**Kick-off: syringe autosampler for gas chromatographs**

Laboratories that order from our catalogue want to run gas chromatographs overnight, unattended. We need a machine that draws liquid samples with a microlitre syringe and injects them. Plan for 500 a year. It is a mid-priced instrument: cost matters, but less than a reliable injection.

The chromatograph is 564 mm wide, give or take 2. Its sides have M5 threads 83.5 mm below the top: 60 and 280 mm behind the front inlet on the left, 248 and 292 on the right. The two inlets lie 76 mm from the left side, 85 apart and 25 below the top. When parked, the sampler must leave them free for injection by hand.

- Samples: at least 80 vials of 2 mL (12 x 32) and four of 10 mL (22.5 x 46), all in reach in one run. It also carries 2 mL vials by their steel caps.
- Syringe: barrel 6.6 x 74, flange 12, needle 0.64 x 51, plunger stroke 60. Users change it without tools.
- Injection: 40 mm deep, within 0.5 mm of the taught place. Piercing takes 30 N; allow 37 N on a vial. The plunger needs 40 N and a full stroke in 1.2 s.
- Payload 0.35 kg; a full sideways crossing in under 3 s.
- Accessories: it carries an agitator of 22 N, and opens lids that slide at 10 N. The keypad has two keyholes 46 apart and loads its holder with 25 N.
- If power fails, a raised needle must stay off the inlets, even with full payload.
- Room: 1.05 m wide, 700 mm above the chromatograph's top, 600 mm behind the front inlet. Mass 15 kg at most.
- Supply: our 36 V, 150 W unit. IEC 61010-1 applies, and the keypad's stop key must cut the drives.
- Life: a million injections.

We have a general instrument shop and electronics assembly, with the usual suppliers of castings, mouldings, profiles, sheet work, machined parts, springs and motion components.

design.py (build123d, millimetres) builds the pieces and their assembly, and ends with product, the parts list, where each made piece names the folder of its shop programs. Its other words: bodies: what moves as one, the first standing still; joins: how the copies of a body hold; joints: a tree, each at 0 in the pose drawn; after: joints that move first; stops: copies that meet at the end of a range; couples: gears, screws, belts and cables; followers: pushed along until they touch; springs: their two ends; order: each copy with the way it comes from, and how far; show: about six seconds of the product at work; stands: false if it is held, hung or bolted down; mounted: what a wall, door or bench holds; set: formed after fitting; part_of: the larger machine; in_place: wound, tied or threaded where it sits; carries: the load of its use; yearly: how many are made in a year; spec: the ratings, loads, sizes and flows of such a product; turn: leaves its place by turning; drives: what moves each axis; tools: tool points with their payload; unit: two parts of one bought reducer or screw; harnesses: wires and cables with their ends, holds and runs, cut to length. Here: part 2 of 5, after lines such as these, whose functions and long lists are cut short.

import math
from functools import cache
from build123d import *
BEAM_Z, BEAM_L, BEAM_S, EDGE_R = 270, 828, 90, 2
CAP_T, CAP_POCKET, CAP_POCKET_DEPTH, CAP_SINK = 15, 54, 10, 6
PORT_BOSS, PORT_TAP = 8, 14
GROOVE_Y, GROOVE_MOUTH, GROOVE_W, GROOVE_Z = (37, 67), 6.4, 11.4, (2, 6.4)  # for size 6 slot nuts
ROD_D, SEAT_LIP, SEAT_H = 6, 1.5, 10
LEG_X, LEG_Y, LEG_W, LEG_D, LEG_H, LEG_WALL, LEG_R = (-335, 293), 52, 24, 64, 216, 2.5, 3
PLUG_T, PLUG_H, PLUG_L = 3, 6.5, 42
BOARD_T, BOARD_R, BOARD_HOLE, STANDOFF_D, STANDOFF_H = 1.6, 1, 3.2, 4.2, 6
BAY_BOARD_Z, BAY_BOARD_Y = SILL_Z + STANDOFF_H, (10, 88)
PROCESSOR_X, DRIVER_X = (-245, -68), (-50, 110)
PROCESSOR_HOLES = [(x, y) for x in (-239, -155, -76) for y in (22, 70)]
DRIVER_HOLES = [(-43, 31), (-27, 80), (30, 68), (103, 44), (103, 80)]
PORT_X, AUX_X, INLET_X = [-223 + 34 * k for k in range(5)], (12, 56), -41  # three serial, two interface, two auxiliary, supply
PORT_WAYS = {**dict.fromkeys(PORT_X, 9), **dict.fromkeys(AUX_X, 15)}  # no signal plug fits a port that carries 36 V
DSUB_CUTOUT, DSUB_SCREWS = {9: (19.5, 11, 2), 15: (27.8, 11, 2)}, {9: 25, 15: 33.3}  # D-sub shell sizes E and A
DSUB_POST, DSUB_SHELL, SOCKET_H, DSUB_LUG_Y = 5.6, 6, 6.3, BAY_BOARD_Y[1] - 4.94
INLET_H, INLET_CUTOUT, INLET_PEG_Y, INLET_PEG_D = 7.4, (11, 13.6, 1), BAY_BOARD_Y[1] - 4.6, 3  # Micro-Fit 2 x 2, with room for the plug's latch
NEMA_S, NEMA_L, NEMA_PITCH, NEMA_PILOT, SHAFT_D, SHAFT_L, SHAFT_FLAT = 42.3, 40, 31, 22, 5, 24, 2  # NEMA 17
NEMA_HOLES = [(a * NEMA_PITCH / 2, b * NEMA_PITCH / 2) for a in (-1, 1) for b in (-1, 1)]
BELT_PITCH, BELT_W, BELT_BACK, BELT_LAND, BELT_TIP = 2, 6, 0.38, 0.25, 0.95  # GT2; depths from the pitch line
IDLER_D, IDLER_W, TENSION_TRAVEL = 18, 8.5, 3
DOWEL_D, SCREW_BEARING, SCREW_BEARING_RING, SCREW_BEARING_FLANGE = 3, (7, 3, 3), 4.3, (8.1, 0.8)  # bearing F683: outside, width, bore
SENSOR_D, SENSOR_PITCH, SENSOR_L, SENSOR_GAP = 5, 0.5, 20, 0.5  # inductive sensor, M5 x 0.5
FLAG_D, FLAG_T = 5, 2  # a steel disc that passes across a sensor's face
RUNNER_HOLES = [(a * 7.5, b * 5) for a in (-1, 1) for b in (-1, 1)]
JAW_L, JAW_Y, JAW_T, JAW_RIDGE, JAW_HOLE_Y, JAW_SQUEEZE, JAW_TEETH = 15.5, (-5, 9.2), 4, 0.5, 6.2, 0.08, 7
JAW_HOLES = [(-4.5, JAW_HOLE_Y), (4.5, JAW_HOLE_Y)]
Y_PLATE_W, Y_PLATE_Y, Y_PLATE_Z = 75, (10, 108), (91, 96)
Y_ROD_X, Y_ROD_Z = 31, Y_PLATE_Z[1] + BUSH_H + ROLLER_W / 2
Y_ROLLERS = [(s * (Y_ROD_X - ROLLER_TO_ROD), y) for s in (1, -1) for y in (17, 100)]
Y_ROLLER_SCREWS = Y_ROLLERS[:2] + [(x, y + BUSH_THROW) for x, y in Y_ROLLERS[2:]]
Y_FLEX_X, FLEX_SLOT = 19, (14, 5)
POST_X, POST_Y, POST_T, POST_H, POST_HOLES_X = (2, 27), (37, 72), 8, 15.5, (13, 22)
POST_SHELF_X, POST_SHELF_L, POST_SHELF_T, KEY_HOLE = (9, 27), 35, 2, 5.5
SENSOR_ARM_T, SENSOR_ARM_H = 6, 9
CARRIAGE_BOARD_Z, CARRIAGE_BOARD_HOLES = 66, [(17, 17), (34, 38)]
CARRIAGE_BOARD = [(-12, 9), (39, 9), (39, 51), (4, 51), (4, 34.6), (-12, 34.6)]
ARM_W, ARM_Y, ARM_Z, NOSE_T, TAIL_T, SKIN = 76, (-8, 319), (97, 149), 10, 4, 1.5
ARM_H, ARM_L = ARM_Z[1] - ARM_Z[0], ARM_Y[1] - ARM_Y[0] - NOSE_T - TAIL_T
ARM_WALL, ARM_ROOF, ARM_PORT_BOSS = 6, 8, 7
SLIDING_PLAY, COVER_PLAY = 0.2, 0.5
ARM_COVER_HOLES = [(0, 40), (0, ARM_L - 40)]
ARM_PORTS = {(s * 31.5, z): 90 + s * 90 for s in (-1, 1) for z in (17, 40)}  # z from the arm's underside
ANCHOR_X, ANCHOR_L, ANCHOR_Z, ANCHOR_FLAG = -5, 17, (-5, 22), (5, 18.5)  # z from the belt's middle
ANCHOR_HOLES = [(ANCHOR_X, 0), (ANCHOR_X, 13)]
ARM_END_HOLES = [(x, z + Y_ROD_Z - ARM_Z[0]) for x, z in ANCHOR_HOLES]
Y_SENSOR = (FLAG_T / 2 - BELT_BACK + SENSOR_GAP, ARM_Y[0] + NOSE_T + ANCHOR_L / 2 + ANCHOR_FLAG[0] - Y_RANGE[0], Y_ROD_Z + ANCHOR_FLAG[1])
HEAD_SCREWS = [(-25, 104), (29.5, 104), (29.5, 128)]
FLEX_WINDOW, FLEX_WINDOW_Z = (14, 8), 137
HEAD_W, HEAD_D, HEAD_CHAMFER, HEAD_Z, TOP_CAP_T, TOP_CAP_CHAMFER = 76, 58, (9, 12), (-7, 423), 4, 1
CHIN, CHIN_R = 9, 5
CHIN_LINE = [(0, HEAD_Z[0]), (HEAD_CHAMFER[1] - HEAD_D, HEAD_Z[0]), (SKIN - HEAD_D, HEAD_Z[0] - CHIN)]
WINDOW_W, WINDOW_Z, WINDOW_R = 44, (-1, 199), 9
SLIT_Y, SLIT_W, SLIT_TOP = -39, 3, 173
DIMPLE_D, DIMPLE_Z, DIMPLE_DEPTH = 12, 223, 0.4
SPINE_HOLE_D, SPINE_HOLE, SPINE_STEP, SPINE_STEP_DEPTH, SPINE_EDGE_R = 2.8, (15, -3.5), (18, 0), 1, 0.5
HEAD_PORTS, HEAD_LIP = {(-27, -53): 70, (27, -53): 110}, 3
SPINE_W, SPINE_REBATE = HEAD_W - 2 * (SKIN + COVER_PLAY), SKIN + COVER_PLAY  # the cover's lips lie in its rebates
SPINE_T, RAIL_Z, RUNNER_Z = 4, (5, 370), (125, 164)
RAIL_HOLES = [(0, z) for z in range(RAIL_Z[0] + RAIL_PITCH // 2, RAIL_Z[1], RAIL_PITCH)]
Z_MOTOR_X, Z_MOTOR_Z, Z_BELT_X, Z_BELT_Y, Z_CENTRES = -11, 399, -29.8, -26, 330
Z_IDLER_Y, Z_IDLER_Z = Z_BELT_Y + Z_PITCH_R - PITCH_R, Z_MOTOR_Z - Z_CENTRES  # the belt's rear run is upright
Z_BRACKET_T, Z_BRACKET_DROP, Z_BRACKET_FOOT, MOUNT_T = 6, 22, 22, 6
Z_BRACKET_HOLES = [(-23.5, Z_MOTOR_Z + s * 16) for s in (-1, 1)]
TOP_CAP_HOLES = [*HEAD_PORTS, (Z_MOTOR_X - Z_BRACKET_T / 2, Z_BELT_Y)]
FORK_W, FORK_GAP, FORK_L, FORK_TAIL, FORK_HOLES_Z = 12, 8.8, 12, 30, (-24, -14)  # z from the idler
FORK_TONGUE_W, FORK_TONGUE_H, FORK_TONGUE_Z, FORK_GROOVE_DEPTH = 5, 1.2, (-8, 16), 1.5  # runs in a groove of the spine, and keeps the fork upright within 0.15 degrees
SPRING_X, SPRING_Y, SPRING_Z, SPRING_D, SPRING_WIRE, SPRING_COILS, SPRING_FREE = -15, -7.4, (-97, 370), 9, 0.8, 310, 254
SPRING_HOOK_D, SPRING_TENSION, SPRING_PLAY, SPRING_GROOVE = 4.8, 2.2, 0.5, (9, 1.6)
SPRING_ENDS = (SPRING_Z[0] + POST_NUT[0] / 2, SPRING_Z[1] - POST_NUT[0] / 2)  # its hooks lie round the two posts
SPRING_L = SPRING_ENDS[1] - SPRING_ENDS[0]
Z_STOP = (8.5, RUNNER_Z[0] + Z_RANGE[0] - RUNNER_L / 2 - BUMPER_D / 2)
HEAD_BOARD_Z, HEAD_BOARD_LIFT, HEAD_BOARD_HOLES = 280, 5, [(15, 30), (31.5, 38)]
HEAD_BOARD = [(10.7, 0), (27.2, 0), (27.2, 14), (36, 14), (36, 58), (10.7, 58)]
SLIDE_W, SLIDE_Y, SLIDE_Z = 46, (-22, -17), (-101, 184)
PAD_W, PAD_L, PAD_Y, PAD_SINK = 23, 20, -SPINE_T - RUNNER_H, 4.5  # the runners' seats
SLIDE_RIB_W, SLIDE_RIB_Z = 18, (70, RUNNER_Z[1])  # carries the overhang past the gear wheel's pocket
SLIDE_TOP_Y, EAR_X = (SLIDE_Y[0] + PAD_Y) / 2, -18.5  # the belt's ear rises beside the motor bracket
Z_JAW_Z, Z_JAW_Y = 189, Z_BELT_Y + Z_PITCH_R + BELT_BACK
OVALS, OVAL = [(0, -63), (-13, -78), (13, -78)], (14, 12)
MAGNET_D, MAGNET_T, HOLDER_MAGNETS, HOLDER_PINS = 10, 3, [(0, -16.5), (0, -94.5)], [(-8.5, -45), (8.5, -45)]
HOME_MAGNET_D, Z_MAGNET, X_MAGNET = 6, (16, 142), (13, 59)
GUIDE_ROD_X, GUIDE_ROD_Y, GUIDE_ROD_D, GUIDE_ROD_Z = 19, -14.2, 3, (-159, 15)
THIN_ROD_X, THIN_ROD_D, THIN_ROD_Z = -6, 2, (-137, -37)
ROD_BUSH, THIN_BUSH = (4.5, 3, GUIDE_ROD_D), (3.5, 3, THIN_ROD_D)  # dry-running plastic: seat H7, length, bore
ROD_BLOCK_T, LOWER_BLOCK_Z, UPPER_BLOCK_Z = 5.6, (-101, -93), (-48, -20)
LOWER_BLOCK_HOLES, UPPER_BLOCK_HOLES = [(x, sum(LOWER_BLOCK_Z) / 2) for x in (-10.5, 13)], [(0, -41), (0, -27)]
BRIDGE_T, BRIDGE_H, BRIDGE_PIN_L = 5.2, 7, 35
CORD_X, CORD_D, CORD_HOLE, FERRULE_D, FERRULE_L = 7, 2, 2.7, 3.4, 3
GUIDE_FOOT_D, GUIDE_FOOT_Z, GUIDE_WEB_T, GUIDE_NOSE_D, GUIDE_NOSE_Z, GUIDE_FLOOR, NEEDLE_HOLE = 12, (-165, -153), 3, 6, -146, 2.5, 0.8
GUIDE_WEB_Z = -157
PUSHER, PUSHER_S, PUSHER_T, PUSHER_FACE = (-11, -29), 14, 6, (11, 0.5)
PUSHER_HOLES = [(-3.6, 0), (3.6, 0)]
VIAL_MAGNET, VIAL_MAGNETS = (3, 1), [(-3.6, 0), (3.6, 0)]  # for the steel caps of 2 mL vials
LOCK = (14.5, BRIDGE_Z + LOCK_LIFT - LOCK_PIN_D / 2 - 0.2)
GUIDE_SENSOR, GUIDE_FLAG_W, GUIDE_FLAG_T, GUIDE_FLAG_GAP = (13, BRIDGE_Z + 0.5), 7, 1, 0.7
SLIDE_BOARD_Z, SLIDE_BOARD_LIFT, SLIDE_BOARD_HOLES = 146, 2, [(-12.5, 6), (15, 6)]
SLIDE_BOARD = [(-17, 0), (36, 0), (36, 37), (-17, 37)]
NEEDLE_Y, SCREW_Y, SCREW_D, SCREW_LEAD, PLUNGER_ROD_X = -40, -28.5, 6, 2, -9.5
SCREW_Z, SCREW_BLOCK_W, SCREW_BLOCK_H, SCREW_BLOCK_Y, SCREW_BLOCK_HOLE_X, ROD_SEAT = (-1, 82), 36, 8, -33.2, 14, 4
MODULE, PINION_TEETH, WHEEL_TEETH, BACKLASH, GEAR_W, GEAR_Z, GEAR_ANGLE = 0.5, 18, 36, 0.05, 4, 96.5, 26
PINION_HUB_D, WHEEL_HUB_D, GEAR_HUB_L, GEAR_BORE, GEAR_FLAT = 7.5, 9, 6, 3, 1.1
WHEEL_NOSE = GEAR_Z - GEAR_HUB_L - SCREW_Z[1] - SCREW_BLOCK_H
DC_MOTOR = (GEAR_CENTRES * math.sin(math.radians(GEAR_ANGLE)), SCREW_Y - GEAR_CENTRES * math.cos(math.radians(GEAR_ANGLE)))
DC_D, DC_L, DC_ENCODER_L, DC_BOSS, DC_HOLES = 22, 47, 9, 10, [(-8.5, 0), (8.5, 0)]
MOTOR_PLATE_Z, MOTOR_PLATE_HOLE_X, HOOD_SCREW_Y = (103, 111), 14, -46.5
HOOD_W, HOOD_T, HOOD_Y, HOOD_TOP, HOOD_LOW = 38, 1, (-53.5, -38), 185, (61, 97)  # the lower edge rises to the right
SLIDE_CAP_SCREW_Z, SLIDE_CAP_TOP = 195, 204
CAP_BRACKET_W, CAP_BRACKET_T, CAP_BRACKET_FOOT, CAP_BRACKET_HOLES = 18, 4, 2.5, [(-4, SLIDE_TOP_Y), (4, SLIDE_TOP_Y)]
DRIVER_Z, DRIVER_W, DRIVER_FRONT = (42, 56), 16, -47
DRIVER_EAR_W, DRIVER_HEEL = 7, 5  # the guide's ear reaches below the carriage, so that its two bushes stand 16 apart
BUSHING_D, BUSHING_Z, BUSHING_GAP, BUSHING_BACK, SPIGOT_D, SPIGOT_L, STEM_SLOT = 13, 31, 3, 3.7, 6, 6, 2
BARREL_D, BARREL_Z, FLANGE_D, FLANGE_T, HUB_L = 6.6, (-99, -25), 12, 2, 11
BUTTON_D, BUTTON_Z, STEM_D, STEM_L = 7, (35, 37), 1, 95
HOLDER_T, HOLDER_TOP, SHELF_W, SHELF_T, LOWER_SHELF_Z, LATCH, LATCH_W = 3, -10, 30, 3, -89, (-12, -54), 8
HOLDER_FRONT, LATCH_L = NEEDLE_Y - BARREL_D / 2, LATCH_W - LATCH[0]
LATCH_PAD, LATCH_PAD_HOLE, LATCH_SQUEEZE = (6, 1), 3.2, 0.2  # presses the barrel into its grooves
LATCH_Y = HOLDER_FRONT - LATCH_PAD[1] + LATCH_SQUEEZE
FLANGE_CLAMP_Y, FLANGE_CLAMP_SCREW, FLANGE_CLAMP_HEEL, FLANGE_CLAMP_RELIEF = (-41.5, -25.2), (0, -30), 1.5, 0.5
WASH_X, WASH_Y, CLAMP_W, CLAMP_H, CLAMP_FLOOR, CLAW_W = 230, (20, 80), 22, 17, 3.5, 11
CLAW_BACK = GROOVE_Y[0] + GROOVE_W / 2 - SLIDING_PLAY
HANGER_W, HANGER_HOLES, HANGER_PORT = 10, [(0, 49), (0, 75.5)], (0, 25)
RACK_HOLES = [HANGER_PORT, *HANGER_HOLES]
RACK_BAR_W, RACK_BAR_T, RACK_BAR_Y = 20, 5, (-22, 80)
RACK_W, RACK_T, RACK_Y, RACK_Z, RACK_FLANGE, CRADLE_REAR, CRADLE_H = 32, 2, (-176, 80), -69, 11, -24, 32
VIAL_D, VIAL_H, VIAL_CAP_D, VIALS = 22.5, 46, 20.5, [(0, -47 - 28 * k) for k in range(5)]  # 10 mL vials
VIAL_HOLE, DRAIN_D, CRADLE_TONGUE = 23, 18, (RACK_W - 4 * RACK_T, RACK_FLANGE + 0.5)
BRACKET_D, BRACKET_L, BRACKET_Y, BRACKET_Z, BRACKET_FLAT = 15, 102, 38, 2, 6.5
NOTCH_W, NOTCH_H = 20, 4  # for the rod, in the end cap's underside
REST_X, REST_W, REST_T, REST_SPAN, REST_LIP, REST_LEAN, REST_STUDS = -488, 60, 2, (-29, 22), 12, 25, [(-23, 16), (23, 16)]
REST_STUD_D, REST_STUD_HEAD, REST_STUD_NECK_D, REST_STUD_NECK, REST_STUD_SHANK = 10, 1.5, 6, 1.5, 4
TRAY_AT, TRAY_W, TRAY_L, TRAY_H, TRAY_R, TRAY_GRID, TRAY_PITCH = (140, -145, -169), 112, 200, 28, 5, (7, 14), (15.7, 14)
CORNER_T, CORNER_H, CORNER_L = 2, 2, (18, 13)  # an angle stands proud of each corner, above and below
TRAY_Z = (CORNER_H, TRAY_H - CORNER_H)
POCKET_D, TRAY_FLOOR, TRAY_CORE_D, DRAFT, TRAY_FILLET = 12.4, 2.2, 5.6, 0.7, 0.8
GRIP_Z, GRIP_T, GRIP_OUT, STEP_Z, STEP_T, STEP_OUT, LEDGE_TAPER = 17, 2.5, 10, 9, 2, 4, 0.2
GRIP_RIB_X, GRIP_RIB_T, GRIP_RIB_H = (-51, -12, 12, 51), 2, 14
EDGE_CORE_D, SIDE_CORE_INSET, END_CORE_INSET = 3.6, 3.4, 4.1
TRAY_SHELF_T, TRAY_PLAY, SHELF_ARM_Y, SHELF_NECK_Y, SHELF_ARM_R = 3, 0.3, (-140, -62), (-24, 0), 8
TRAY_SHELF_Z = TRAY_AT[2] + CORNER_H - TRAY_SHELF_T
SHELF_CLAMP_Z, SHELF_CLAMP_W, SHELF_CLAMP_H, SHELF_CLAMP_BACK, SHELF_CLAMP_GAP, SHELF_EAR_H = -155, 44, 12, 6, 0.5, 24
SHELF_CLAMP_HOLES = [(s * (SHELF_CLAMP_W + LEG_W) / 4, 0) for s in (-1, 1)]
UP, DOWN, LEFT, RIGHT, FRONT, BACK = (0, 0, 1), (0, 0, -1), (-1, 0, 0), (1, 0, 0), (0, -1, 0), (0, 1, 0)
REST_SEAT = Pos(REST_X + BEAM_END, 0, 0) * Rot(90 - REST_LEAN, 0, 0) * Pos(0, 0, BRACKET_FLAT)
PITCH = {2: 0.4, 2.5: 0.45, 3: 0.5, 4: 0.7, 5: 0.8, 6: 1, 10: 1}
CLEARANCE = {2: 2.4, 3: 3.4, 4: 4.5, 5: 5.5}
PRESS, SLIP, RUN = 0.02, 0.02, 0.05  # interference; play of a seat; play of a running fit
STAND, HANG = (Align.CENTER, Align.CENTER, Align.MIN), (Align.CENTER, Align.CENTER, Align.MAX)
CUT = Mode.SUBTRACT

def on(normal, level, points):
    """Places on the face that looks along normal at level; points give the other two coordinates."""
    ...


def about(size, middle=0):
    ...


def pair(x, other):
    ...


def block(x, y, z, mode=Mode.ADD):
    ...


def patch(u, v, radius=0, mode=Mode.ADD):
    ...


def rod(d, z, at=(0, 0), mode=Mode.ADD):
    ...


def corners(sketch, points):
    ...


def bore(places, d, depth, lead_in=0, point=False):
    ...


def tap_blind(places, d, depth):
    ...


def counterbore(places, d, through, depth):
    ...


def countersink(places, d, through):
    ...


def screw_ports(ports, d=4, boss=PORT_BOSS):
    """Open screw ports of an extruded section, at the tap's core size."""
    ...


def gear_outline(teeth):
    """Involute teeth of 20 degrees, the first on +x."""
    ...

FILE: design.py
def make_cable_post():
    """Its shelf carries the Y flat cable over the rear roller; a key reaches that roller's screw through it."""
    with BuildPart() as post:
        block(POST_SHELF_X, about(POST_T), (0, POST_H))
        block(POST_SHELF_X, (0, POST_SHELF_L), (POST_H - POST_SHELF_T, POST_H))
        bore(on(UP, POST_H, [(Y_ROLLERS[1][0], Y_ROLLERS[1][1] - POST_Y[1])]), KEY_HOLE, POST_SHELF_T)
        tap_blind(on(DOWN, 0, [(x, 0) for x in POST_HOLES_X]), 3, 6)
    return post.part


def make_sensor_post():
    """Its arm holds the Y sensor across the travel, above the belt's jaw."""
    x, y, z = (POST_X[0], POST_X[0] + SENSOR_ARM_T), Y_SENSOR[1] - POST_Y[0], Y_SENSOR[2] - Y_PLATE_Z[1]
    with BuildPart() as post:
        block(POST_X, about(POST_T), (0, POST_H))
        block(x, about(POST_T), (0, z))
        block(x, (y - SENSOR_ARM_H / 2, POST_T / 2), about(SENSOR_ARM_H, z))
        fillet(post.edges().filter_by(Axis.X).sort_by_distance((x[0], -POST_T / 2, z - SENSOR_ARM_H / 2))[0], 4.5)
        bore(on(RIGHT, x[1], [(y, z)]), SENSOR_D, SENSOR_ARM_T)  # M5 x 0.5
        tap_blind(on(DOWN, 0, [(at, 0) for at in POST_HOLES_X]), 3, 6)
    return post.part


# ---------------------------------------------------------------- Arm
def make_arm_profile(play=0):
    """With play: as extruded, before the rods are rolled in."""
    half, top, rod_z = ARM_W / 2 - SKIN - COVER_PLAY, ARM_H - SKIN, Y_ROD_Z - ARM_Z[0]
    with BuildPart() as arm:
        with BuildSketch(Plane.XZ):
            patch((-half, half), (0, top), 1)
            patch((ARM_WALL - half, half - ARM_WALL), (0, top - ARM_ROOF), mode=CUT)
            for side in (-1, 1):
                patch((side * (Y_ROD_X - SEAT_LIP), side * (half - 1)), (-play, rod_z + SEAT_H / 2))
                patch((side * (half - 1.2), side * half), (-play, SKIN + 2 * COVER_PLAY - play), mode=CUT)  # for the cover's lip
            screw_ports(ARM_PORTS, boss=ARM_PORT_BOSS)
            with Locations(*pair(Y_ROD_X, rod_z - play / 2)):
                Circle((ROD_D + play) / 2, mode=CUT)
        extrude(amount=-ARM_L)
        bore(on(FRONT, 0, ARM_PORTS) + on(BACK, ARM_L, ARM_PORTS), 4, PORT_TAP)
        bore(on(UP, top, [(x, y - ARM_Y[0] - NOSE_T) for x, y in Y_ROLLER_SCREWS[2:]]), KEY_HOLE, ARM_ROOF)
        bore(on(UP, top, ARM_COVER_HOLES), 3, ARM_ROOF)
    return arm.part


def make_arm_cover():
    with BuildPart() as cover:
        with BuildSketch(Plane.XZ):
            patch(about(ARM_W), (0, ARM_H), EDGE_R)
            patch(about(ARM_W - 2 * SKIN), (SKIN, ARM_H - SKIN), EDGE_R - SKIN, CUT)
            patch(about(ARM_W - 2 * SKIN - 2.4), (0, SKIN), mode=CUT)
        extrude(amount=-ARM_L)
        bore(on(UP, ARM_H, ARM_COVER_HOLES), CLEARANCE[3], SKIN)
    return cover.part


def make_nose_plate():
    with BuildPart() as plate:
        with BuildSketch(Plane.XZ):
            patch(about(ARM_W), (0, ARM_H), EDGE_R)
            patch(about(FLEX_WINDOW[0], Y_FLEX_X), about(FLEX_WINDOW[1], FLEX_WINDOW_Z - ARM_Z[0]), 2.5, CUT)
        extrude(amount=NOSE_T)
        counterbore(on(FRONT, -NOSE_T, ARM_PORTS), 4, NOSE_T, NOSE_T - TAIL_T)
        counterbore(on(FRONT, -NOSE_T, ARM_END_HOLES), 3, NOSE_T, NOSE_T - TAIL_T)
        bore(on(FRONT, -NOSE_T, [(x, z - ARM_Z[0]) for x, z in HEAD_SCREWS]), 4, NOSE_T)
    return plate.part


def make_tail_plate():
    with BuildPart() as plate:
        with BuildSketch(Plane.XZ):
            patch(about(ARM_W), (0, ARM_H), EDGE_R)
        extrude(amount=-TAIL_T)
        countersink(on(BACK, TAIL_T, ARM_PORTS), 4, TAIL_T)
        countersink(on(BACK, TAIL_T, ARM_END_HOLES), 3, TAIL_T)
    return plate.part


def make_belt_anchor():
    """Takes an end of the Y belt. The front one lies on the nose plate; two screws draw the rear one toward the tail plate, and nuts lock them."""
    with BuildPart() as anchor:
        block((2 * ANCHOR_X, -BELT_BACK), about(ANCHOR_L), ANCHOR_Z)
        bore(on(RIGHT, 0, JAW_HOLES), 3, -2 * ANCHOR_X)
        bore(on(BACK, ANCHOR_L / 2, ANCHOR_HOLES), 3 - PITCH[3], ANCHOR_L)
        bore(on(FRONT, -ANCHOR_L / 2, ANCHOR_HOLES), 3, 7)
        bore(on(BACK, ANCHOR_L / 2, ANCHOR_HOLES), 3, 9.5)
        bore(on(RIGHT, -BELT_BACK, [ANCHOR_FLAG]), FLAG_D + 0.1, FLAG_T / 2)
    return anchor.part


# ---------------------------------------------------------------- Head
def head_outline(inset=0):
    half, (across, deep) = HEAD_W / 2, HEAD_CHAMFER
    with BuildSketch() as outline:
        Polygon((-half, 0), (-half, deep - HEAD_D), (across - half, -HEAD_D), (half - across, -HEAD_D), (half, deep - HEAD_D), (half, 0), align=None)
        fillet(outline.vertices(), EDGE_R)
        if inset:
            offset(amount=-inset)
    return outline.sketch


def make_head_cover():
    low = HEAD_Z[0] - CHIN
    with BuildPart() as cover:
        with BuildSketch(Plane.XY.offset(low)):
            add(head_outline())
            add(head_outline(SKIN), mode=CUT)
            patch(about(HEAD_W - 2 * HEAD_LIP), (-SKIN, 0), mode=CUT)
            screw_ports(HEAD_PORTS, 3, 7.4)
        extrude(amount=HEAD_Z[1] - low)
        with BuildSketch(Plane.YZ) as chin:
            Polygon(*CHIN_LINE, (0, low), align=None)
            fillet(corners(chin, CHIN_LINE[1:2]), CHIN_R)
        extrude(amount=HEAD_W, both=True, mode=CUT)
        with BuildSketch(Plane.XZ.offset(HEAD_D)):
            patch(about(WINDOW_W), WINDOW_Z, WINDOW_R)
        extrude(amount=-SKIN, mode=CUT)
        with BuildSketch(Plane.YZ.offset(-HEAD_W / 2)), Locations((SLIT_Y, low)):
            SlotOverall(2 * (SLIT_TOP - low), SLIT_W, rotation=90)
        extrude(amount=SKIN, mode=CUT)
        bore(on(FRONT, -HEAD_D, [(0, DIMPLE_Z)]), DIMPLE_D, DIMPLE_DEPTH)
        bore(on(UP, HEAD_Z[1], HEAD_PORTS), 3, 8)
    return cover.part


def make_top_cap():
    with BuildPart() as cap:
        extrude(head_outline(), amount=TOP_CAP_T, dir=UP)
        chamfer(cap.edges().group_by(Axis.Z)[-1], TOP_CAP_CHAMFER)
        countersink(on(UP, TOP_CAP_T, TOP_CAP_HOLES), 3, TOP_CAP_T)
    return cap.part


FORK_HOLES = [(Z_BELT_X, Z_IDLER_Z + z) for z in FORK_HOLES_Z]
FORK_GROOVE = (about(FORK_TONGUE_W, Z_BELT_X), [Z_IDLER_Z + z + spare for z, spare in zip(FORK_TONGUE_Z, about(TENSION_TRAVEL + 1))])
HEAD_BOARD_SCREWS = [(x, HEAD_BOARD_Z + z) for x, z in HEAD_BOARD_HOLES]


def make_spine():
    with BuildPart() as spine:
        with BuildSketch(Plane.XY.offset(HEAD_Z[0])):
            patch(about(SPINE_W), (-SPINE_T, 0), SPINE_EDGE_R)
            with Locations(*pair(SPINE_W / 2, 0)):
                Rectangle(2 * (HEAD_LIP - SKIN), 2 * SPINE_REBATE, mode=CUT)
        extrude(amount=HEAD_Z[1] - HEAD_Z[0])
        with BuildSketch(Plane.XZ):
            patch(about(FLEX_WINDOW[0], Y_FLEX_X), about(FLEX_WINDOW[1] + 4, FLEX_WINDOW_Z + 2), 2.5)
        extrude(amount=SPINE_T, mode=CUT)
        bore(on(FRONT, -SPINE_T, RAIL_HOLES + Z_BRACKET_HOLES + FORK_HOLES + HEAD_BOARD_SCREWS + [Z_STOP, (SPRING_X, SPRING_Z[1])]), 3, SPINE_T)
        with BuildSketch(Plane.XZ.offset(SPINE_T)):
            patch(about(SPRING_GROOVE[0], SPRING_X), (SPRING_Z[0], SPRING_ENDS[1] + 0.1), 2.5)
        extrude(amount=-SPRING_GROOVE[1], mode=CUT)
        with BuildSketch(Plane.XZ.offset(SPINE_T)):
            patch(*FORK_GROOVE, 2.25)
        extrude(amount=-FORK_GROOVE_DEPTH, mode=CUT)
        with BuildSketch(Plane.XZ.offset(SPINE_T)):
            patch((-HEAD_W, SPINE_STEP[0]), (2 * HEAD_Z[0], SPINE_STEP[1]), 2.25)
        extrude(amount=-SPINE_STEP_DEPTH, mode=CUT)
        bore(on(FRONT, -SPINE_T, [SPINE_HOLE]), SPINE_HOLE_D, SPINE_T)
        countersink(on(FRONT, -SPINE_T, HEAD_SCREWS), 4, SPINE_T)
    return spine.part


def make_z_motor_bracket():
    back, z = -SPINE_T - Z_BELT_Y, (-Z_BRACKET_DROP, HEAD_Z[1] - Z_MOTOR_Z)
    with BuildPart() as bracket:
        block((-Z_BRACKET_T, 0), (-back, back), z)
        block((-Z_BRACKET_FOOT, 0), (back - 2.5, back), z)
        bore(on(RIGHT, 0, [(0, 0)]), NEMA_PILOT + 0.1, Z_BRACKET_T, 0.3)
        bore(on(RIGHT, 0, NEMA_HOLES), CLEARANCE[3], Z_BRACKET_T)
        bore(on(BACK, back, [(x - Z_MOTOR_X, h - Z_MOTOR_Z) for x, h in Z_BRACKET_HOLES]), CLEARANCE[3], 2.5)
        tap_blind(on(UP, z[1], [(-Z_BRACKET_T / 2, 0)]), 3, 7)
    return bracket.part


def make_idler_fork():
    back = -SPINE_T - Z_IDLER_Y
    with BuildPart() as fork:
        block(about(FORK_W), (back - MOUNT_T, back), (-FORK_TAIL, FORK_TONGUE_Z[1] + 1))
        with BuildSketch(Plane.XZ.offset(-back)):
            patch(about(FORK_TONGUE_W - RUN), FORK_TONGUE_Z, 2)
        extrude(amount=-FORK_TONGUE_H)
        block(about(FORK_W), (-5, back), about(FORK_L))
        block(about(FORK_GAP), (-5, IDLER_D / 2 + 0.5), about(FORK_L), CUT)
        with BuildSketch(Plane.XZ.offset(-back)), Locations(*[(0, z) for z in FORK_HOLES_Z]):
            SlotCenterToCenter(TENSION_TRAVEL, CLEARANCE[3], rotation=90)
        extrude(amount=MOUNT_T, mode=CUT)
        bore(on(LEFT, -FORK_W / 2, [(0, 0)]), SHAFT_D - PRESS, FORK_W)
    return fork.part


def make_balance_spring():
    with BuildPart() as spring:
        rod(SPRING_D, (0, SPRING_L))
        rod(SPRING_D - 2 * SPRING_WIRE, (0, SPRING_L), mode=CUT)
    return spring.part


# ---------------------------------------------------------------- Slide
ROD_BLOCK_SCREWS = LOWER_BLOCK_HOLES + UPPER_BLOCK_HOLES
PUSHER_SCREWS = [(PUSHER[0] + x, PUSHER[1] + y) for x, y in PUSHER_HOLES]
SCREW_BLOCK_SCREWS = pair(SCREW_BLOCK_HOLE_X, SCREW_Z[0] - SCREW_BLOCK_H / 2) + pair(SCREW_BLOCK_HOLE_X, SCREW_Z[1] + SCREW_BLOCK_H / 2)
MOTOR_PLATE_SCREWS = pair(MOTOR_PLATE_HOLE_X, sum(MOTOR_PLATE_Z) / 2)
RUNNER_SCREWS = [(x, z + dz) for z in RUNNER_Z for x, dz in RUNNER_HOLES]
GUIDE_FLAG_SEAT, GUIDE_FLAG_Y = about(GUIDE_FLAG_W + 0.2, GUIDE_SENSOR[0]), SLIDE_Y[1] + GUIDE_FLAG_GAP + GUIDE_FLAG_T - GUIDE_ROD_Y
SLIDE_BOARD_SCREWS = [(x, SLIDE_BOARD_Z + z) for x, z in SLIDE_BOARD_HOLES]


def make_slide():
    front, back = SLIDE_Y
    deep, ear = PAD_Y - front, about(JAW_L + 2.5, Z_JAW_Z)
    with BuildPart() as slide:
        with BuildSketch(Plane.XZ.offset(-back)) as outline:
            patch(about(SLIDE_W), SLIDE_Z)
            with Locations(*OVALS):
                SlotOverall(*OVAL, rotation=90, mode=CUT)
        extrude(amount=back - front)
        block(about(PAD_W), (back, PAD_Y), about(PAD_L, RUNNER_Z[0]))
        block(about(SLIDE_RIB_W), (back, PAD_Y), SLIDE_RIB_Z)
        block((-SLIDE_W / 2, PAD_W / 2), (back, PAD_Y), (RUNNER_Z[1] - PAD_L / 2, SLIDE_Z[1]))
        block((Z_BELT_X + JAW_Y[0], EAR_X), (Z_JAW_Y, PAD_Y), ear)
        with BuildSketch(Plane.XZ.offset(-front)):
            patch((-SLIDE_W, EAR_X), ear, 2.5)  # room for the belt's jaw
        extrude(amount=front - Z_JAW_Y, mode=CUT)
        with BuildSketch(Plane.XZ.offset(-front)):
            patch(about(20), about(GEAR_W + 4, GEAR_Z + GEAR_W / 2), 2.5)  # room for the gear wheel
        extrude(amount=-3.5, mode=CUT)
        bore(on(FRONT, front, HOLDER_MAGNETS), MAGNET_D + 0.1, MAGNET_T)
        bore(on(BACK, back, [Z_MAGNET]), HOME_MAGNET_D + 0.1, MAGNET_T / 2)
        bore(on(FRONT, front, HOLDER_PINS), DOWEL_D - PRESS, deep, 0.3)
        countersink(on(FRONT, front, ROD_BLOCK_SCREWS) + on(BACK, back, MOTOR_PLATE_SCREWS), 3, back - front)
        counterbore(on(FRONT, front, RUNNER_SCREWS), 3, deep, PAD_SINK)
        bore(on(FRONT, front, SCREW_BLOCK_SCREWS + SLIDE_BOARD_SCREWS + [(Z_BELT_X + b, Z_JAW_Z + a) for a, b in JAW_HOLES]), 3, deep)
        tap_blind(on(UP, SLIDE_Z[1], CAP_BRACKET_HOLES), 3, 6.5)
        bore(on(FRONT, front, [GUIDE_SENSOR]), SENSOR_D, deep)  # M5 x 0.5
        bore(on(FRONT, front, [LOCK]), 6, deep)
    return slide.part


def spring_relief(*z):
    rod(SPRING_D + 2 * SPRING_PLAY, z, (SPRING_X, SPRING_Y - GUIDE_ROD_Y), CUT)

def rod_block(z, holes, ferrule):
    """The rods touch only its three bushes, which are pressed in from below."""
    high = z[1] - z[0]
    with BuildPart() as guide:
        block(about(SLIDE_W), about(ROD_BLOCK_T), (0, high))
        for places, (d, length, shaft) in ((pair(GUIDE_ROD_X, 0), ROD_BUSH), ([(THIN_ROD_X, 0)], THIN_BUSH)):
            bore(on(DOWN, 0, places), d, length, 0.2)
            bore(on(DOWN, 0, places), shaft + 0.7, high)
        bore(on(DOWN, 0, [(CORD_X, 0)]), CORD_HOLE, high)
        if ferrule:
            bore(on(DOWN, 0, [(CORD_X, 0)]), FERRULE_D + 0.2, FERRULE_L + 1)
        spring_relief(max(0, SPRING_ENDS[0] - SPRING_PLAY / 2 - z[0]), high)
        bore(on(BACK, ROD_BLOCK_T / 2, [(x, h - z[0]) for x, h in holes]), 3, ROD_BLOCK_T)
    return guide.part


def make_lower_rod_block():
    return rod_block(LOWER_BLOCK_Z, [*LOWER_BLOCK_HOLES, (SPRING_X, SPRING_Z[0])], True)


def make_upper_rod_block():
    return rod_block(UPPER_BLOCK_Z, UPPER_BLOCK_HOLES, False)


def make_rod_bridge():
    """Joins the guide rods' upper ends and carries the sensor's flag. At rest its pin stands on the upper rod block."""
    with BuildPart() as bridge:
        block(about(SLIDE_W), about(BRIDGE_T), (0, BRIDGE_H))
        spring_relief(0, BRIDGE_H)
        bore(on(DOWN, 0, [(0, 0)]), DOWEL_D - PRESS, BRIDGE_H, 0.3)
        block(GUIDE_FLAG_SEAT, (-BRIDGE_T, GUIDE_FLAG_Y), (0, BRIDGE_H), CUT)
        bore(on(DOWN, 0, pair(GUIDE_ROD_X, 0)), GUIDE_ROD_D + RUN, BRIDGE_H, 0.3)
        bore(on(DOWN, 0, [(CORD_X, 0)]), CORD_HOLE, BRIDGE_H)
        bore(on(UP, BRIDGE_H, [(CORD_X, 0)]), FERRULE_D + 0.2, FERRULE_L + 1)
        bore(on(LEFT, -SLIDE_W / 2, [(0, BRIDGE_H / 2)]) + on(RIGHT, SLIDE_W / 2, [(0, BRIDGE_H / 2)]), 2.5, SLIDE_W / 2 - GUIDE_ROD_X)
    return bridge.part


def make_lower_needle_guide():
    """The origin is on the needle's axis, in the sole."""
    rods, high, web = pair(GUIDE_ROD_X, GUIDE_ROD_Y - NEEDLE_Y), GUIDE_FOOT_Z[1] - GUIDE_FOOT_Z[0], GUIDE_WEB_Z - GUIDE_FOOT_Z[0]
    lug = (-GUIDE_ROD_X - ROD_BLOCK_T / 2, PUSHER[1] - NEEDLE_Y - PUSHER_T / 2 - 1.5)
    with BuildPart() as guide:
        with BuildSketch(Plane.XY.offset(web)) as plan:
            SlotCenterPoint((0, rods[0][1]), rods[1], ROD_BLOCK_T)
            patch(about(GUIDE_FOOT_D), (0, rods[0][1]))
            patch((lug[0], 0), (lug[1], rods[0][1]))
            fillet(corners(plan, [lug, (-GUIDE_FOOT_D / 2, lug[1]), (GUIDE_FOOT_D / 2, rods[0][1] - ROD_BLOCK_T / 2)]), 5)
        extrude(amount=GUIDE_WEB_T)
        rod(GUIDE_FOOT_D, (0, high))
        for at in rods:
            rod(ROD_BLOCK_T, (GUIDE_ROD_Z[0] - GUIDE_FOOT_Z[0], high), at)
        bore(on(UP, high, rods), GUIDE_ROD_D - PRESS, high, 0.3)
        bore(on(UP, high, [(0, 0)]), GUIDE_NOSE_D + 0.4, high - GUIDE_FLOOR, point=True)  # the cone leads the needle in
        bore(on(UP, high, [(0, 0)]), NEEDLE_HOLE, high)
        bore(on(DOWN, 0, VIAL_MAGNETS), VIAL_MAGNET[0] + 0.1, VIAL_MAGNET[1])
        countersink(on(DOWN, web, [(x, y - NEEDLE_Y) for x, y in PUSHER_SCREWS]), 3, GUIDE_WEB_T)
    return guide.part


def make_lid_pusher():
    """Stands on the lower needle guide and rises in front of the syringe holder. With it the head slides the lids of accessories."""
    with BuildPart() as pusher:
        block(about(PUSHER_S), about(PUSHER_T), (0, PUSHER_S))
        bore(on(FRONT, -PUSHER_T / 2, [(0, PUSHER_S / 2)]), *PUSHER_FACE)
        tap_blind(on(DOWN, 0, PUSHER_HOLES), 3, 6)
    return pusher.part


def make_upper_needle_guide():
    """The origin is on the needle's axis, under the nose. The right guide rod keeps it from turning."""
    y, web = GUIDE_ROD_Y - NEEDLE_Y, THIN_ROD_Z[0] - GUIDE_NOSE_Z
    high = web + GUIDE_WEB_T
    with BuildPart() as guide:
        with BuildSketch(Plane.XY.offset(web)) as plan:
            SlotCenterPoint(((THIN_ROD_X + GUIDE_ROD_X) / 2, y), (GUIDE_ROD_X, y), ROD_BLOCK_T)
            patch(about(GUIDE_NOSE_D), (0, y))
            fillet(corners(plan, pair(GUIDE_NOSE_D / 2, y - ROD_BLOCK_T / 2)), 2.8)
        extrude(amount=GUIDE_WEB_T)
        rod(GUIDE_NOSE_D, (0, high))
        bore(on(UP, high, [(THIN_ROD_X, y)]), THIN_ROD_D + RUN, high)
        bore(on(UP, high, [(GUIDE_ROD_X, y)]), GUIDE_ROD_D + 0.2, high)
        bore(on(UP, high, [(0, 0)]), 3.4, high - GUIDE_FLOOR, point=True)
        bore(on(UP, high, [(0, 0)]), NEEDLE_HOLE, high)
    return guide.part


def make_screw_block():
    """Bearing block of the lead screw, the same above and below; the origin is on the face toward the thread."""
    y = (SCREW_BLOCK_Y - SCREW_Y, SLIDE_Y[0] - SCREW_Y)
    with BuildPart() as seat:
        block(about(SCREW_BLOCK_W), y, (-SCREW_BLOCK_H, 0))
        bore(on(UP, 0, [(0, 0)]), SCREW_BEARING[0] - PRESS / 2, SCREW_BLOCK_H)
        bore(on(UP, 0, [(0, 0)]) + on(DOWN, -SCREW_BLOCK_H, [(0, 0)]), SCREW_BEARING_FLANGE[0] + 0.2, SCREW_BEARING_FLANGE[1])
        bore(on(UP, 0, pair(PLUNGER_ROD_X, 0)), GUIDE_ROD_D + 0.1, ROD_SEAT)
        bore(on(FRONT, y[0], pair(SCREW_BLOCK_HOLE_X, -SCREW_BLOCK_H / 2)), CLEARANCE[3], y[1] - y[0])
    return seat.part


def make_motor_plate():
    half, thick = HOOD_W / 2 - HOOD_T, MOTOR_PLATE_Z[1] - MOTOR_PLATE_Z[0]
    with BuildPart() as plate:
        with BuildSketch():
            patch((-half, half), (HOOD_Y[0] + HOOD_T + 0.2, SLIDE_Y[0]), 1.5)
        extrude(amount=thick)
        bore(on(UP, thick, [DC_MOTOR]), DC_BOSS + 0.1, thick, 0.3)
        counterbore(on(DOWN, 0, [(DC_MOTOR[0] + a, DC_MOTOR[1] + b) for a, b in DC_HOLES]), 2, thick, 3)
        tap_blind(on(BACK, SLIDE_Y[0], pair(MOTOR_PLATE_HOLE_X, thick / 2)), 3, 6)
        tap_blind(on(LEFT, -half, [(HOOD_SCREW_Y, thick / 2)]) + on(RIGHT, half, [(HOOD_SCREW_Y, thick / 2)]), 3, 5)
    return plate.part


def gear(teeth, hub, nose=0):
    with BuildPart() as wheel:
        extrude(gear_outline(teeth), amount=GEAR_W, dir=UP)
        rod(hub, (-GEAR_HUB_L, 0))
        if nose:
            rod(SCREW_BEARING_RING, (-GEAR_HUB_L - nose, 0))  # bears on the inner ring alone
        bore(on(UP, GEAR_W, [(0, 0)]), GEAR_BORE, GEAR_W + GEAR_HUB_L + nose)
        bore(on(RIGHT, hub / 2, [(0, -GEAR_HUB_L / 2)]), 2.5, hub / 2)
    return wheel.part


def make_pinion():
    return gear(PINION_TEETH, PINION_HUB_D)


def make_gear_wheel():
    return gear(WHEEL_TEETH, WHEEL_HUB_D, WHEEL_NOSE)


def make_plunger_carriage():
    """The origin is on the lead screw's axis."""
    high, back, needle = DRIVER_Z[1] - DRIVER_Z[0], SLIDE_Y[0] - SCREW_Y - 0.2, [(0, NEEDLE_Y - SCREW_Y)]
    with BuildPart() as carriage:
        with BuildSketch() as plan:
            patch(about(DRIVER_W), (DRIVER_FRONT - SCREW_Y, back))
            patch((PLUNGER_ROD_X - DRIVER_EAR_W / 2, 0), (-4, back))
            fillet(corners(plan, [(-DRIVER_W / 2, -4)]), 4.5)
        extrude(amount=high)
        block(about(DRIVER_EAR_W, PLUNGER_ROD_X), (-4, back), (-DRIVER_HEEL, 0))
        bore(on(UP, high, [(0, 0)]), 10, high)  # M10 x 1
        bore(on(UP, high, [(PLUNGER_ROD_X, 0)]) + on(DOWN, -DRIVER_HEEL, [(PLUNGER_ROD_X, 0)]), ROD_BUSH[0], high + DRIVER_HEEL, 0.3)
        bore(on(UP, high, needle), CLEARANCE[3], high)
        bore(on(DOWN, 0, needle), SPIGOT_D, SPIGOT_L + 1, 0.3)
    return carriage.part


def make_plunger_bushing():
    """Takes the plunger's button from the front; the origin is its shoulder."""
    low, floor = BUSHING_Z - DRIVER_Z[0], BUTTON_Z[0] - DRIVER_Z[0]
    with BuildPart() as bushing:
        rod(BUSHING_D, (low, 0))
        rod(SPIGOT_D + 1.5 * PRESS, (0, SPIGOT_L))
        chamfer(bushing.edges().sort_by(Axis.Z)[-1], 0.4)
        block(about(BUSHING_D), (-BUSHING_D, BUSHING_BACK), (floor, floor + BUSHING_GAP), CUT)
        with BuildSketch(Plane.XY.offset(low)):
            SlotCenterPoint((0, -BUSHING_D / 2), (0, 0), STEM_SLOT)
        extrude(amount=floor - low, mode=CUT)
        bore(on(UP, SPIGOT_L, [(0, 0)]), 3, SPIGOT_L - floor - 1)
    return bushing.part


def make_drive_cover():
    half, flat = HOOD_W / 2, HOOD_W / 2 - 2 * HOOD_T
    with BuildPart() as cover:
        with BuildSketch(Plane.XY.offset(HOOD_LOW[0])):
            patch((-half, half), (HOOD_Y[0], 0), 2 * HOOD_T)
            patch((HOOD_T - half, half - HOOD_T), (HOOD_Y[0] + HOOD_T, 0), HOOD_T, CUT)
            patch((-half, half), (HOOD_Y[1], 0), mode=CUT)
        extrude(amount=HOOD_TOP - 0.3 - HOOD_LOW[0])
        with BuildSketch(Plane.XZ):
            Polygon((-flat, HOOD_LOW[0]), (half, HOOD_LOW[0]), (half, HOOD_LOW[1]), (flat, HOOD_LOW[1]), align=None)
        extrude(amount=HEAD_D, mode=CUT)
        bore(on(LEFT, -half, [(HOOD_SCREW_Y, sum(MOTOR_PLATE_Z) / 2)]), CLEARANCE[3], HOOD_W)
    return cover.part


def make_cap_bracket():
    """At the top of the stroke its foot passes under the Z motor, and its upright in front of it."""
    front = HOOD_Y[0] + HOOD_T
    with BuildPart() as bracket:
        block(about(CAP_BRACKET_W), (front, PAD_Y + 1.5), (0, CAP_BRACKET_FOOT))
        block(about(CAP_BRACKET_W), (front, front + CAP_BRACKET_T), (0, SLIDE_CAP_TOP - SLIDE_Z[1]))
        countersink(on(UP, CAP_BRACKET_FOOT, CAP_BRACKET_HOLES), 3, CAP_BRACKET_FOOT)
        bore(on(FRONT, front, [(0, SLIDE_CAP_SCREW_Z - SLIDE_Z[1])]), 3, CAP_BRACKET_T)
    return bracket.part


def make_slide_cap():
    with BuildPart() as cap:
        with BuildSketch():
            patch(about(HOOD_W), (HOOD_TOP, SLIDE_CAP_TOP), HOOD_T)
        extrude(amount=HOOD_T)
        bore(on(UP, HOOD_T, [(0, SLIDE_CAP_SCREW_Z)]), CLEARANCE[3], HOOD_T)
    return cap.part


def make_syringe_holder():
    back, face, seat = SLIDE_Y[0], SLIDE_Y[0] - HOLDER_T, BARREL_Z[1] - FLANGE_T
    with BuildPart() as holder:
        with BuildSketch(Plane.XZ.offset(-back)):
            patch(about(SLIDE_W), (SLIDE_Z[0], HOLDER_TOP))
            with Locations(*OVALS):
                SlotOverall(*OVAL, rotation=90, mode=CUT)
        extrude(amount=HOLDER_T)
        for z in (LOWER_SHELF_Z, seat - SHELF_T):
            block(about(SHELF_W), (HOLDER_FRONT, face), (z, z + SHELF_T))  # the flange lies on the upper one
        block(about(SHELF_W), (NEEDLE_Y + FLANGE_D / 2 + 0.2, face), (seat, BARREL_Z[1] - FLANGE_CLAMP_RELIEF))
        block(about(SHELF_W), (face - FLANGE_CLAMP_HEEL, face), (seat, BARREL_Z[1]))
        block(about(BARREL_D + 0.1), (HOLDER_FRONT, NEEDLE_Y + BARREL_D / 2), (SLIDE_Z[0], HOLDER_TOP), CUT)
        with BuildSketch(Plane.XZ.offset(-face)), Locations(LATCH):
            Circle(LATCH_W / 2)
        extrude(amount=face - LATCH_Y)
        tap_blind(on(FRONT, LATCH_Y, [LATCH]), 3, 6)
        bore(on(UP, BARREL_Z[1], [FLANGE_CLAMP_SCREW]), 3, FLANGE_T + SHELF_T)
        bore(on(BACK, back, HOLDER_MAGNETS), MAGNET_D + 0.1, HOLDER_T)
        bore(on(BACK, back, HOLDER_PINS), DOWEL_D + RUN, HOLDER_T, 0.3)
    return holder.part


def make_flange_clamp():
    with BuildPart() as clamp:
        with BuildSketch():
            patch(about(SHELF_W), FLANGE_CLAMP_Y, 1)
            with Locations((0, NEEDLE_Y)):
                Rectangle(BARREL_D, BARREL_D, mode=CUT)
        extrude(amount=SHELF_T)
        bore(on(UP, SHELF_T, [FLANGE_CLAMP_SCREW]), CLEARANCE[3], SHELF_T)
    return clamp.part


def make_syringe_latch():
    with BuildPart() as latch:
        with BuildSketch():
            with Locations((-LATCH[0] / 2, 0)):
                Circle(LATCH_L / 2)
                Rectangle(2 * LATCH_L, LATCH_W, mode=Mode.INTERSECT)
        extrude(amount=HOLDER_T)
        bore(on(UP, HOLDER_T, [(0, 0)]), CLEARANCE[3], HOLDER_T)
        bore(on(UP, HOLDER_T, [(-LATCH[0], 0)]), LATCH_PAD_HOLE, HOLDER_T)
    return latch.part


# ---------------------------------------------------------------- Wash station, terminal bracket, tray
def make_wash_clamp():
    with BuildPart() as clamp:
        with BuildSketch():
            patch(about(CLAMP_W), WASH_Y, 1)
        extrude(amount=-CLAMP_H)
        with BuildSketch():
            patch(about(CLAW_W + 1), (0, CLAW_BACK + 3), 3.5)
        extrude(amount=CLAMP_FLOOR - CLAMP_H, mode=CUT)
        countersink(on(DOWN, -CLAMP_H, [(0, GROOVE_Y[0])]), 4, CLAMP_FLOOR)
        counterbore(on(DOWN, -CLAMP_H, [(0, GROOVE_Y[1])]), 5, CLAMP_H, CLAMP_H - PLUG_H)
        tap_blind(on(DOWN, -CLAMP_H, HANGER_HOLES), 4, 9)
    return clamp.part


def make_wash_claw():
    """Its head hooks in the beam's front groove; its screw draws the clamp up to the beam."""
    low = CLAMP_FLOOR - CLAMP_H + 1
    with BuildPart() as claw:
        with BuildSketch(Plane.YZ):
            patch((WASH_Y[0] + 1, CLAW_BACK), (low, -1.5))
            patch(about(GROOVE_MOUTH - 0.4, GROOVE_Y[0]), (low, GROOVE_Z[0]))
            patch(about(GROOVE_W - 0.4, GROOVE_Y[0]), (GROOVE_Z[0], GROOVE_Z[1] - 0.4))
        extrude(amount=CLAW_W / 2, both=True)
        tap_blind(on(DOWN, low, [(0, GROOVE_Y[0])]), 4, 9)
    return claw.part


def make_wash_hanger():
    with BuildPart() as hanger:
        with BuildSketch():
            patch(about(HANGER_W), WASH_Y, 1)
            with Locations(*HANGER_HOLES):
                Circle(CLEARANCE[4] / 2, mode=CUT)
            with Locations(HANGER_PORT):
                Circle((4 - PITCH[4]) / 2, mode=CUT)
            patch(about(CLEARANCE[4]), (HANGER_PORT[1] + 5, HANGER_HOLES[0][1] - 5), 1, CUT)
            patch(about(CLEARANCE[4]), (HANGER_HOLES[0][1] + 5, HANGER_HOLES[1][1] - 5), 1, CUT)
        extrude(amount=-CLAMP_H - RACK_Z)
        bore(on(DOWN, 0, [HANGER_PORT]), 4, PORT_TAP)
    return hanger.part


def make_rack_bar():
    """Lies in the wash rack's channel: it clamps the web to the whole hanger, and bears it out to the cradle."""
    with BuildPart() as bar:
        block(about(RACK_BAR_W), RACK_BAR_Y, about(RACK_BAR_T))
        bore(on(UP, RACK_BAR_T / 2, RACK_HOLES), CLEARANCE[4], RACK_BAR_T)
    return bar.part


def make_wash_rack():
    with BuildPart() as rack:
        with BuildSketch(Plane.XZ.offset(-RACK_Y[1])):
            patch(about(RACK_W), (-CRADLE_H, 0), 2 * RACK_T)
            patch(about(RACK_W - 2 * RACK_T), (-CRADLE_H, -RACK_T), RACK_T, CUT)
            patch(about(RACK_W), (-CRADLE_H, -RACK_FLANGE), mode=CUT)
        extrude(amount=RACK_Y[1] - RACK_Y[0] - RACK_T)
        bore(on(UP, 0, VIALS), VIAL_HOLE, RACK_T)
        bore(on(UP, 0, RACK_HOLES), CLEARANCE[4], RACK_T)
    return rack.part


def make_wash_cradle():
    with BuildPart() as cradle:
        with BuildSketch(Plane.YZ):
            patch((RACK_Y[0], CRADLE_REAR), about(2 * CRADLE_H), 2 * RACK_T)
            patch((RACK_Y[0] + RACK_T, CRADLE_REAR - RACK_T), about(2 * (CRADLE_H - RACK_T)), RACK_T, CUT)
            patch(RACK_Y, (0, CRADLE_H), mode=CUT)
            patch((VIALS[0][1], 0), (-RACK_T, 0), mode=CUT)
        extrude(amount=RACK_W / 2, both=True)
        for side in (-1, 1):  # the rear end rises between the rack's flanges
            block((side * CRADLE_TONGUE[0] / 2, side * RACK_W), (VIALS[0][1], 0), (-CRADLE_TONGUE[1], 0), CUT)
        bore(on(DOWN, -CRADLE_H, VIALS), DRAIN_D, RACK_T)
    return cradle.part


def make_terminal_rod():
    with BuildPart() as bar:
        with BuildSketch(Plane.YZ):
            Circle(BRACKET_D / 2)
        extrude(amount=-BRACKET_L)
        block((-CAP_T, 0), about(BRACKET_D), (NOTCH_H - BRACKET_Z, BRACKET_D), CUT)  # the step lies in the end cap's notch and against its face
        bore(on(UP, BRACKET_D / 2, [(-CAP_T / 2, 0)]), CLEARANCE[5], BRACKET_D)
        with Locations(REST_SEAT):
            Box(REST_W + 2, BRACKET_D, BRACKET_D, align=STAND, mode=CUT)
        tap_blind([REST_SEAT], 3, 7)
    return bar.part


def make_terminal_rest():
    low = REST_SPAN[0]
    with BuildPart() as rest:
        with BuildSketch(Plane.YZ) as section:
            patch(REST_SPAN, (0, REST_T))
            patch((low, low + REST_T), (0, REST_LIP))
            fillet(corners(section, [(low, 0)]), 2 * REST_T)
            fillet(corners(section, [(low + REST_T, REST_T)]), REST_T)
        extrude(amount=REST_W / 2, both=True)
        bore(on(UP, REST_T, [(0, 0)]), CLEARANCE[3], REST_T)
        bore(on(UP, REST_T, REST_STUDS), REST_STUD_SHANK, REST_T)
    return rest.part


def make_terminal_stud():
    with BuildPart() as stud:
        rod(REST_STUD_SHANK + 2 * PRESS, (-REST_T - 0.5, 0))
        chamfer(stud.edges().sort_by(Axis.Z)[0], 0.3)
        rod(REST_STUD_NECK_D, (0, REST_STUD_NECK))
        rod(REST_STUD_D, (REST_STUD_NECK, REST_STUD_NECK + REST_STUD_HEAD))
    return stud.part


def grip_rib():
    with BuildPart() as rib:
        for z, thick, out in ((0, GRIP_RIB_T, GRIP_OUT - 0.5), (-GRIP_RIB_H, GRIP_RIB_T - 0.5, 0.5)):
            tip = thick / 2 - (out + 1) * math.tan(math.radians(DRAFT))
            with BuildSketch(Plane.XY.offset(z)):
                Polygon((-thick / 2, -1), (thick / 2, -1), (tip, out), (-tip, out), align=None)
        loft()
    return rib.part


def tray_end():
    """The grip, the step under it, and the ribs between them; y counts from the end wall."""
    rib = grip_rib()
    with BuildPart() as end:
        for z, thick, out, half in ((GRIP_Z, GRIP_T, GRIP_OUT, GRIP_RIB_X[-1] + GRIP_RIB_T / 2), (STEP_Z, STEP_T, STEP_OUT, GRIP_RIB_X[-1])):
            with BuildSketch(Plane.YZ):
                Polygon((-1, z - LEDGE_TAPER), (out, z), (out, z + thick - LEDGE_TAPER), (-1, z + thick), align=None)
            extrude(amount=half, both=True)
        with Locations(*[(x, 0, GRIP_Z) for x in GRIP_RIB_X]):
            add(rib)
    return end.part


def tray_body():
    """The tray without its pockets; it parts at the grips' underside."""
    end = tray_end()
    with BuildPart() as body:
        for reach in (TRAY_H - GRIP_Z, -GRIP_Z):
            with BuildSketch(Plane.XY.offset(GRIP_Z)):
                RectangleRounded(TRAY_W, TRAY_L, TRAY_R)
            extrude(amount=reach, taper=DRAFT)
        with BuildSketch(Plane.XY, Plane.XY.offset(TRAY_Z[1])):
            RectangleRounded(TRAY_W - 2 * CORNER_T, TRAY_L - 2 * CORNER_T, TRAY_R - CORNER_T)
            Rectangle(TRAY_W - 2 * CORNER_L[0], TRAY_L)
            Rectangle(TRAY_W, TRAY_L - 2 * CORNER_L[1])
        extrude(amount=CORNER_H, mode=CUT)
        with PolarLocations(0, 2), Locations((0, TRAY_L / 2)):
            add(end)
    return body.part


def tray_pin(d, length, rounded):
    with BuildPart() as pin:
        Cone(d / 2, d / 2 - length * math.tan(math.radians(DRAFT)), length, align=STAND)
        if rounded:
            fillet(pin.edges().sort_by(Axis.Z)[-1], TRAY_FILLET)
    return pin.part


def tray_pins(d, grid, mouth, tip, pitch=TRAY_PITCH):
    pin = tray_pin(d, abs(tip - mouth), pitch == TRAY_PITCH)
    with BuildPart() as pins:
        with Locations(*on(UP if tip > mouth else DOWN, mouth, [(p.position.X, p.position.Y) for p in GridLocations(*pitch, *grid)])):
            add(pin)
    return pins.part


def tray_pockets():
    return tray_pins(POCKET_D, TRAY_GRID, TRAY_Z[1], TRAY_Z[0] + TRAY_FLOOR)  # for 2 mL vials, 11.6 x 32


def tray_cores():  # cored from below
    (columns, rows), span = TRAY_GRID, (TRAY_Z[0], TRAY_Z[1] - TRAY_FLOOR)
    ends = tray_pins(EDGE_CORE_D, (columns - 1, 2), *span, (TRAY_PITCH[0], TRAY_L - 2 * END_CORE_INSET))
    sides = tray_pins(EDGE_CORE_D, (2, rows - 1), *span, (TRAY_W - 2 * SIDE_CORE_INSET, TRAY_PITCH[1]))
    return tray_pins(TRAY_CORE_D, (columns - 1, rows - 1), *span) + ends + sides


def make_tray():
    with BuildPart() as tray:
        add(tray_body())
        add(tray_pockets(), mode=CUT)
        add(tray_cores(), mode=CUT)
    return tray.part


SHELF_EAR_X, SHELF_EAR_Y = about(SHELF_CLAMP_W, LEG_X[1]), LEG_Y - LEG_D / 2


def tray_shelf_plan():
    """The plate under the tray, and the arm that leads from it to the bend of its ear."""
    inset, bend, (left, right) = CORNER_T + TRAY_PLAY, SHELF_EAR_Y - 2 * TRAY_SHELF_T, SHELF_EAR_X
    edge = TRAY_AT[0] + TRAY_W / 2 - inset
    turns = [(edge, SHELF_ARM_Y[0]), (right, SHELF_NECK_Y[0]), (left, SHELF_NECK_Y[1]), (edge + SHELF_ARM_R, SHELF_ARM_Y[1])]
    with BuildSketch() as plan:
        patch(about(TRAY_W - 2 * inset, TRAY_AT[0]), about(TRAY_L - 2 * inset, TRAY_AT[1]), TRAY_R - CORNER_T)
        Polygon(*turns[:2], (right, bend), (left, bend), *turns[2:], (TRAY_AT[0], SHELF_ARM_Y[1]), align=None)
        fillet(corners(plan, turns), SHELF_ARM_R)
    return plan.sketch


def make_tray_shelf():
    outer, inner = [(SHELF_EAR_Y - t, TRAY_SHELF_Z + t) for t in (0, TRAY_SHELF_T)]
    with BuildPart() as shelf:
        extrude(Pos(0, 0, TRAY_SHELF_Z) * tray_shelf_plan(), amount=TRAY_SHELF_T, dir=UP)
        with BuildSketch(Plane.YZ.offset(SHELF_EAR_X[0])) as ear:
            patch((SHELF_NECK_Y[1], outer[0]), (outer[1], inner[1]))
            patch((inner[0], outer[0]), (outer[1], outer[1] + SHELF_EAR_H))
            fillet(corners(ear, [outer]), 2 * TRAY_SHELF_T)
            fillet(corners(ear, [inner]), TRAY_SHELF_T)
        extrude(amount=SHELF_CLAMP_W)
        bore(on(BACK, SHELF_EAR_Y, [(LEG_X[1] + x, SHELF_CLAMP_Z) for x, _ in SHELF_CLAMP_HOLES]), CLEARANCE[4], TRAY_SHELF_T)
    return shelf.part


def make_shelf_clamp():
    """Goes round the leg from behind. Its ends stop short of the shelf's ear, so that the screws squeeze the leg between the two."""
    ends = SHELF_CLAMP_GAP - LEG_D / 2
    with BuildPart() as clamp:
        with BuildSketch():
            patch(about(SHELF_CLAMP_W), (ends, LEG_D / 2 + SHELF_CLAMP_BACK), EDGE_R)
            patch(about(LEG_W + 2 * SLIDING_PLAY), (-LEG_D, LEG_D / 2), LEG_R - 0.5, CUT)
        extrude(amount=SHELF_CLAMP_H / 2, both=True)
        tap_blind(on(FRONT, ends, SHELF_CLAMP_HOLES), 4, 10)
    return clamp.part


# ---------------------------------------------------------------- Circuit boards, bare
def bay_outline(x):
    return [(x[0], BAY_BOARD_Y[0]), (x[1], BAY_BOARD_Y[0]), (x[1], BAY_BOARD_Y[1]), (x[0], BAY_BOARD_Y[1])]


def flipped(points):
    return [(x, -y) for x, y in points]


def board(outline, holes, sockets=(), pegs=()):
    with BuildPart() as bare:
        with BuildSketch() as plan:
            Polygon(*outline, align=None)
            fillet(plan.vertices(), BOARD_R)
        extrude(amount=BOARD_T, dir=UP)
        bore(on(UP, BOARD_T, holes + [(x, DSUB_LUG_Y) for middle in sockets for x in about(DSUB_SCREWS[PORT_WAYS[middle]], middle)]), BOARD_HOLE, BOARD_T)
        if pegs:
            bore(on(UP, BOARD_T, pegs), INLET_PEG_D, BOARD_T)
    return bare.part


def make_processor_board():
    return board(bay_outline(PROCESSOR_X), PROCESSOR_HOLES, PORT_X)


def make_motor_board():
    return board(bay_outline(DRIVER_X), DRIVER_HOLES, AUX_X, [(INLET_X, INLET_PEG_Y)])


def make_carriage_board():  # it hangs with its parts down
    return board(flipped(CARRIAGE_BOARD), flipped(CARRIAGE_BOARD_HOLES))


def make_head_board():
    return board(HEAD_BOARD, HEAD_BOARD_HOLES)


def make_slide_board():
    return board(SLIDE_BOARD, SLIDE_BOARD_HOLES)


# ---------------------------------------------------------------- Bought parts
@cache
def make_screw(standard, d, length):
    head_d = {2: 3.8, 2.5: 4.5, 3: 5.5, 4: 7, 5: 8.5}[d]
    with BuildPart() as screw:
        rod(d, (-length, 0))
        top, key = 0, 0.65 * d
        if standard == "ISO4762":
            top, key = d, 0.8 * d
            rod(head_d, (0, top))
        elif standard == "ISO10642":
            Cone(d / 2, 1.12 * d, 0.62 * d, align=HANG)
        elif standard == "ISO4026":
            key = d / 2
        else:  # button heads
            top = 0.55 * d
            rod(1.9 * d, (0, top))
            fillet(screw.edges().sort_by(Axis.Z)[-1], 0.45 * d)
            if standard != "ISO7380":
                rod(2.3 * d, (0, 0.2 * d))
        with BuildSketch(Plane.XY.offset(top)):
            RegularPolygon(key / 2, 6, major_radius=False)
        extrude(amount=-0.4 * d, mode=CUT)
    return screw.part


@cache
def make_round(d, length, hole=0):
    """Shafts, pins, magnets, buffers, spacers, washers and small bearings."""
    with BuildPart() as part:
        rod(d, (0, length))
        chamfer(part.edges().filter_by(GeomType.CIRCLE), min(0.3, length / 8, d / 10))
        if hole:
            rod(hole, (0, length), mode=CUT)
    return part.part
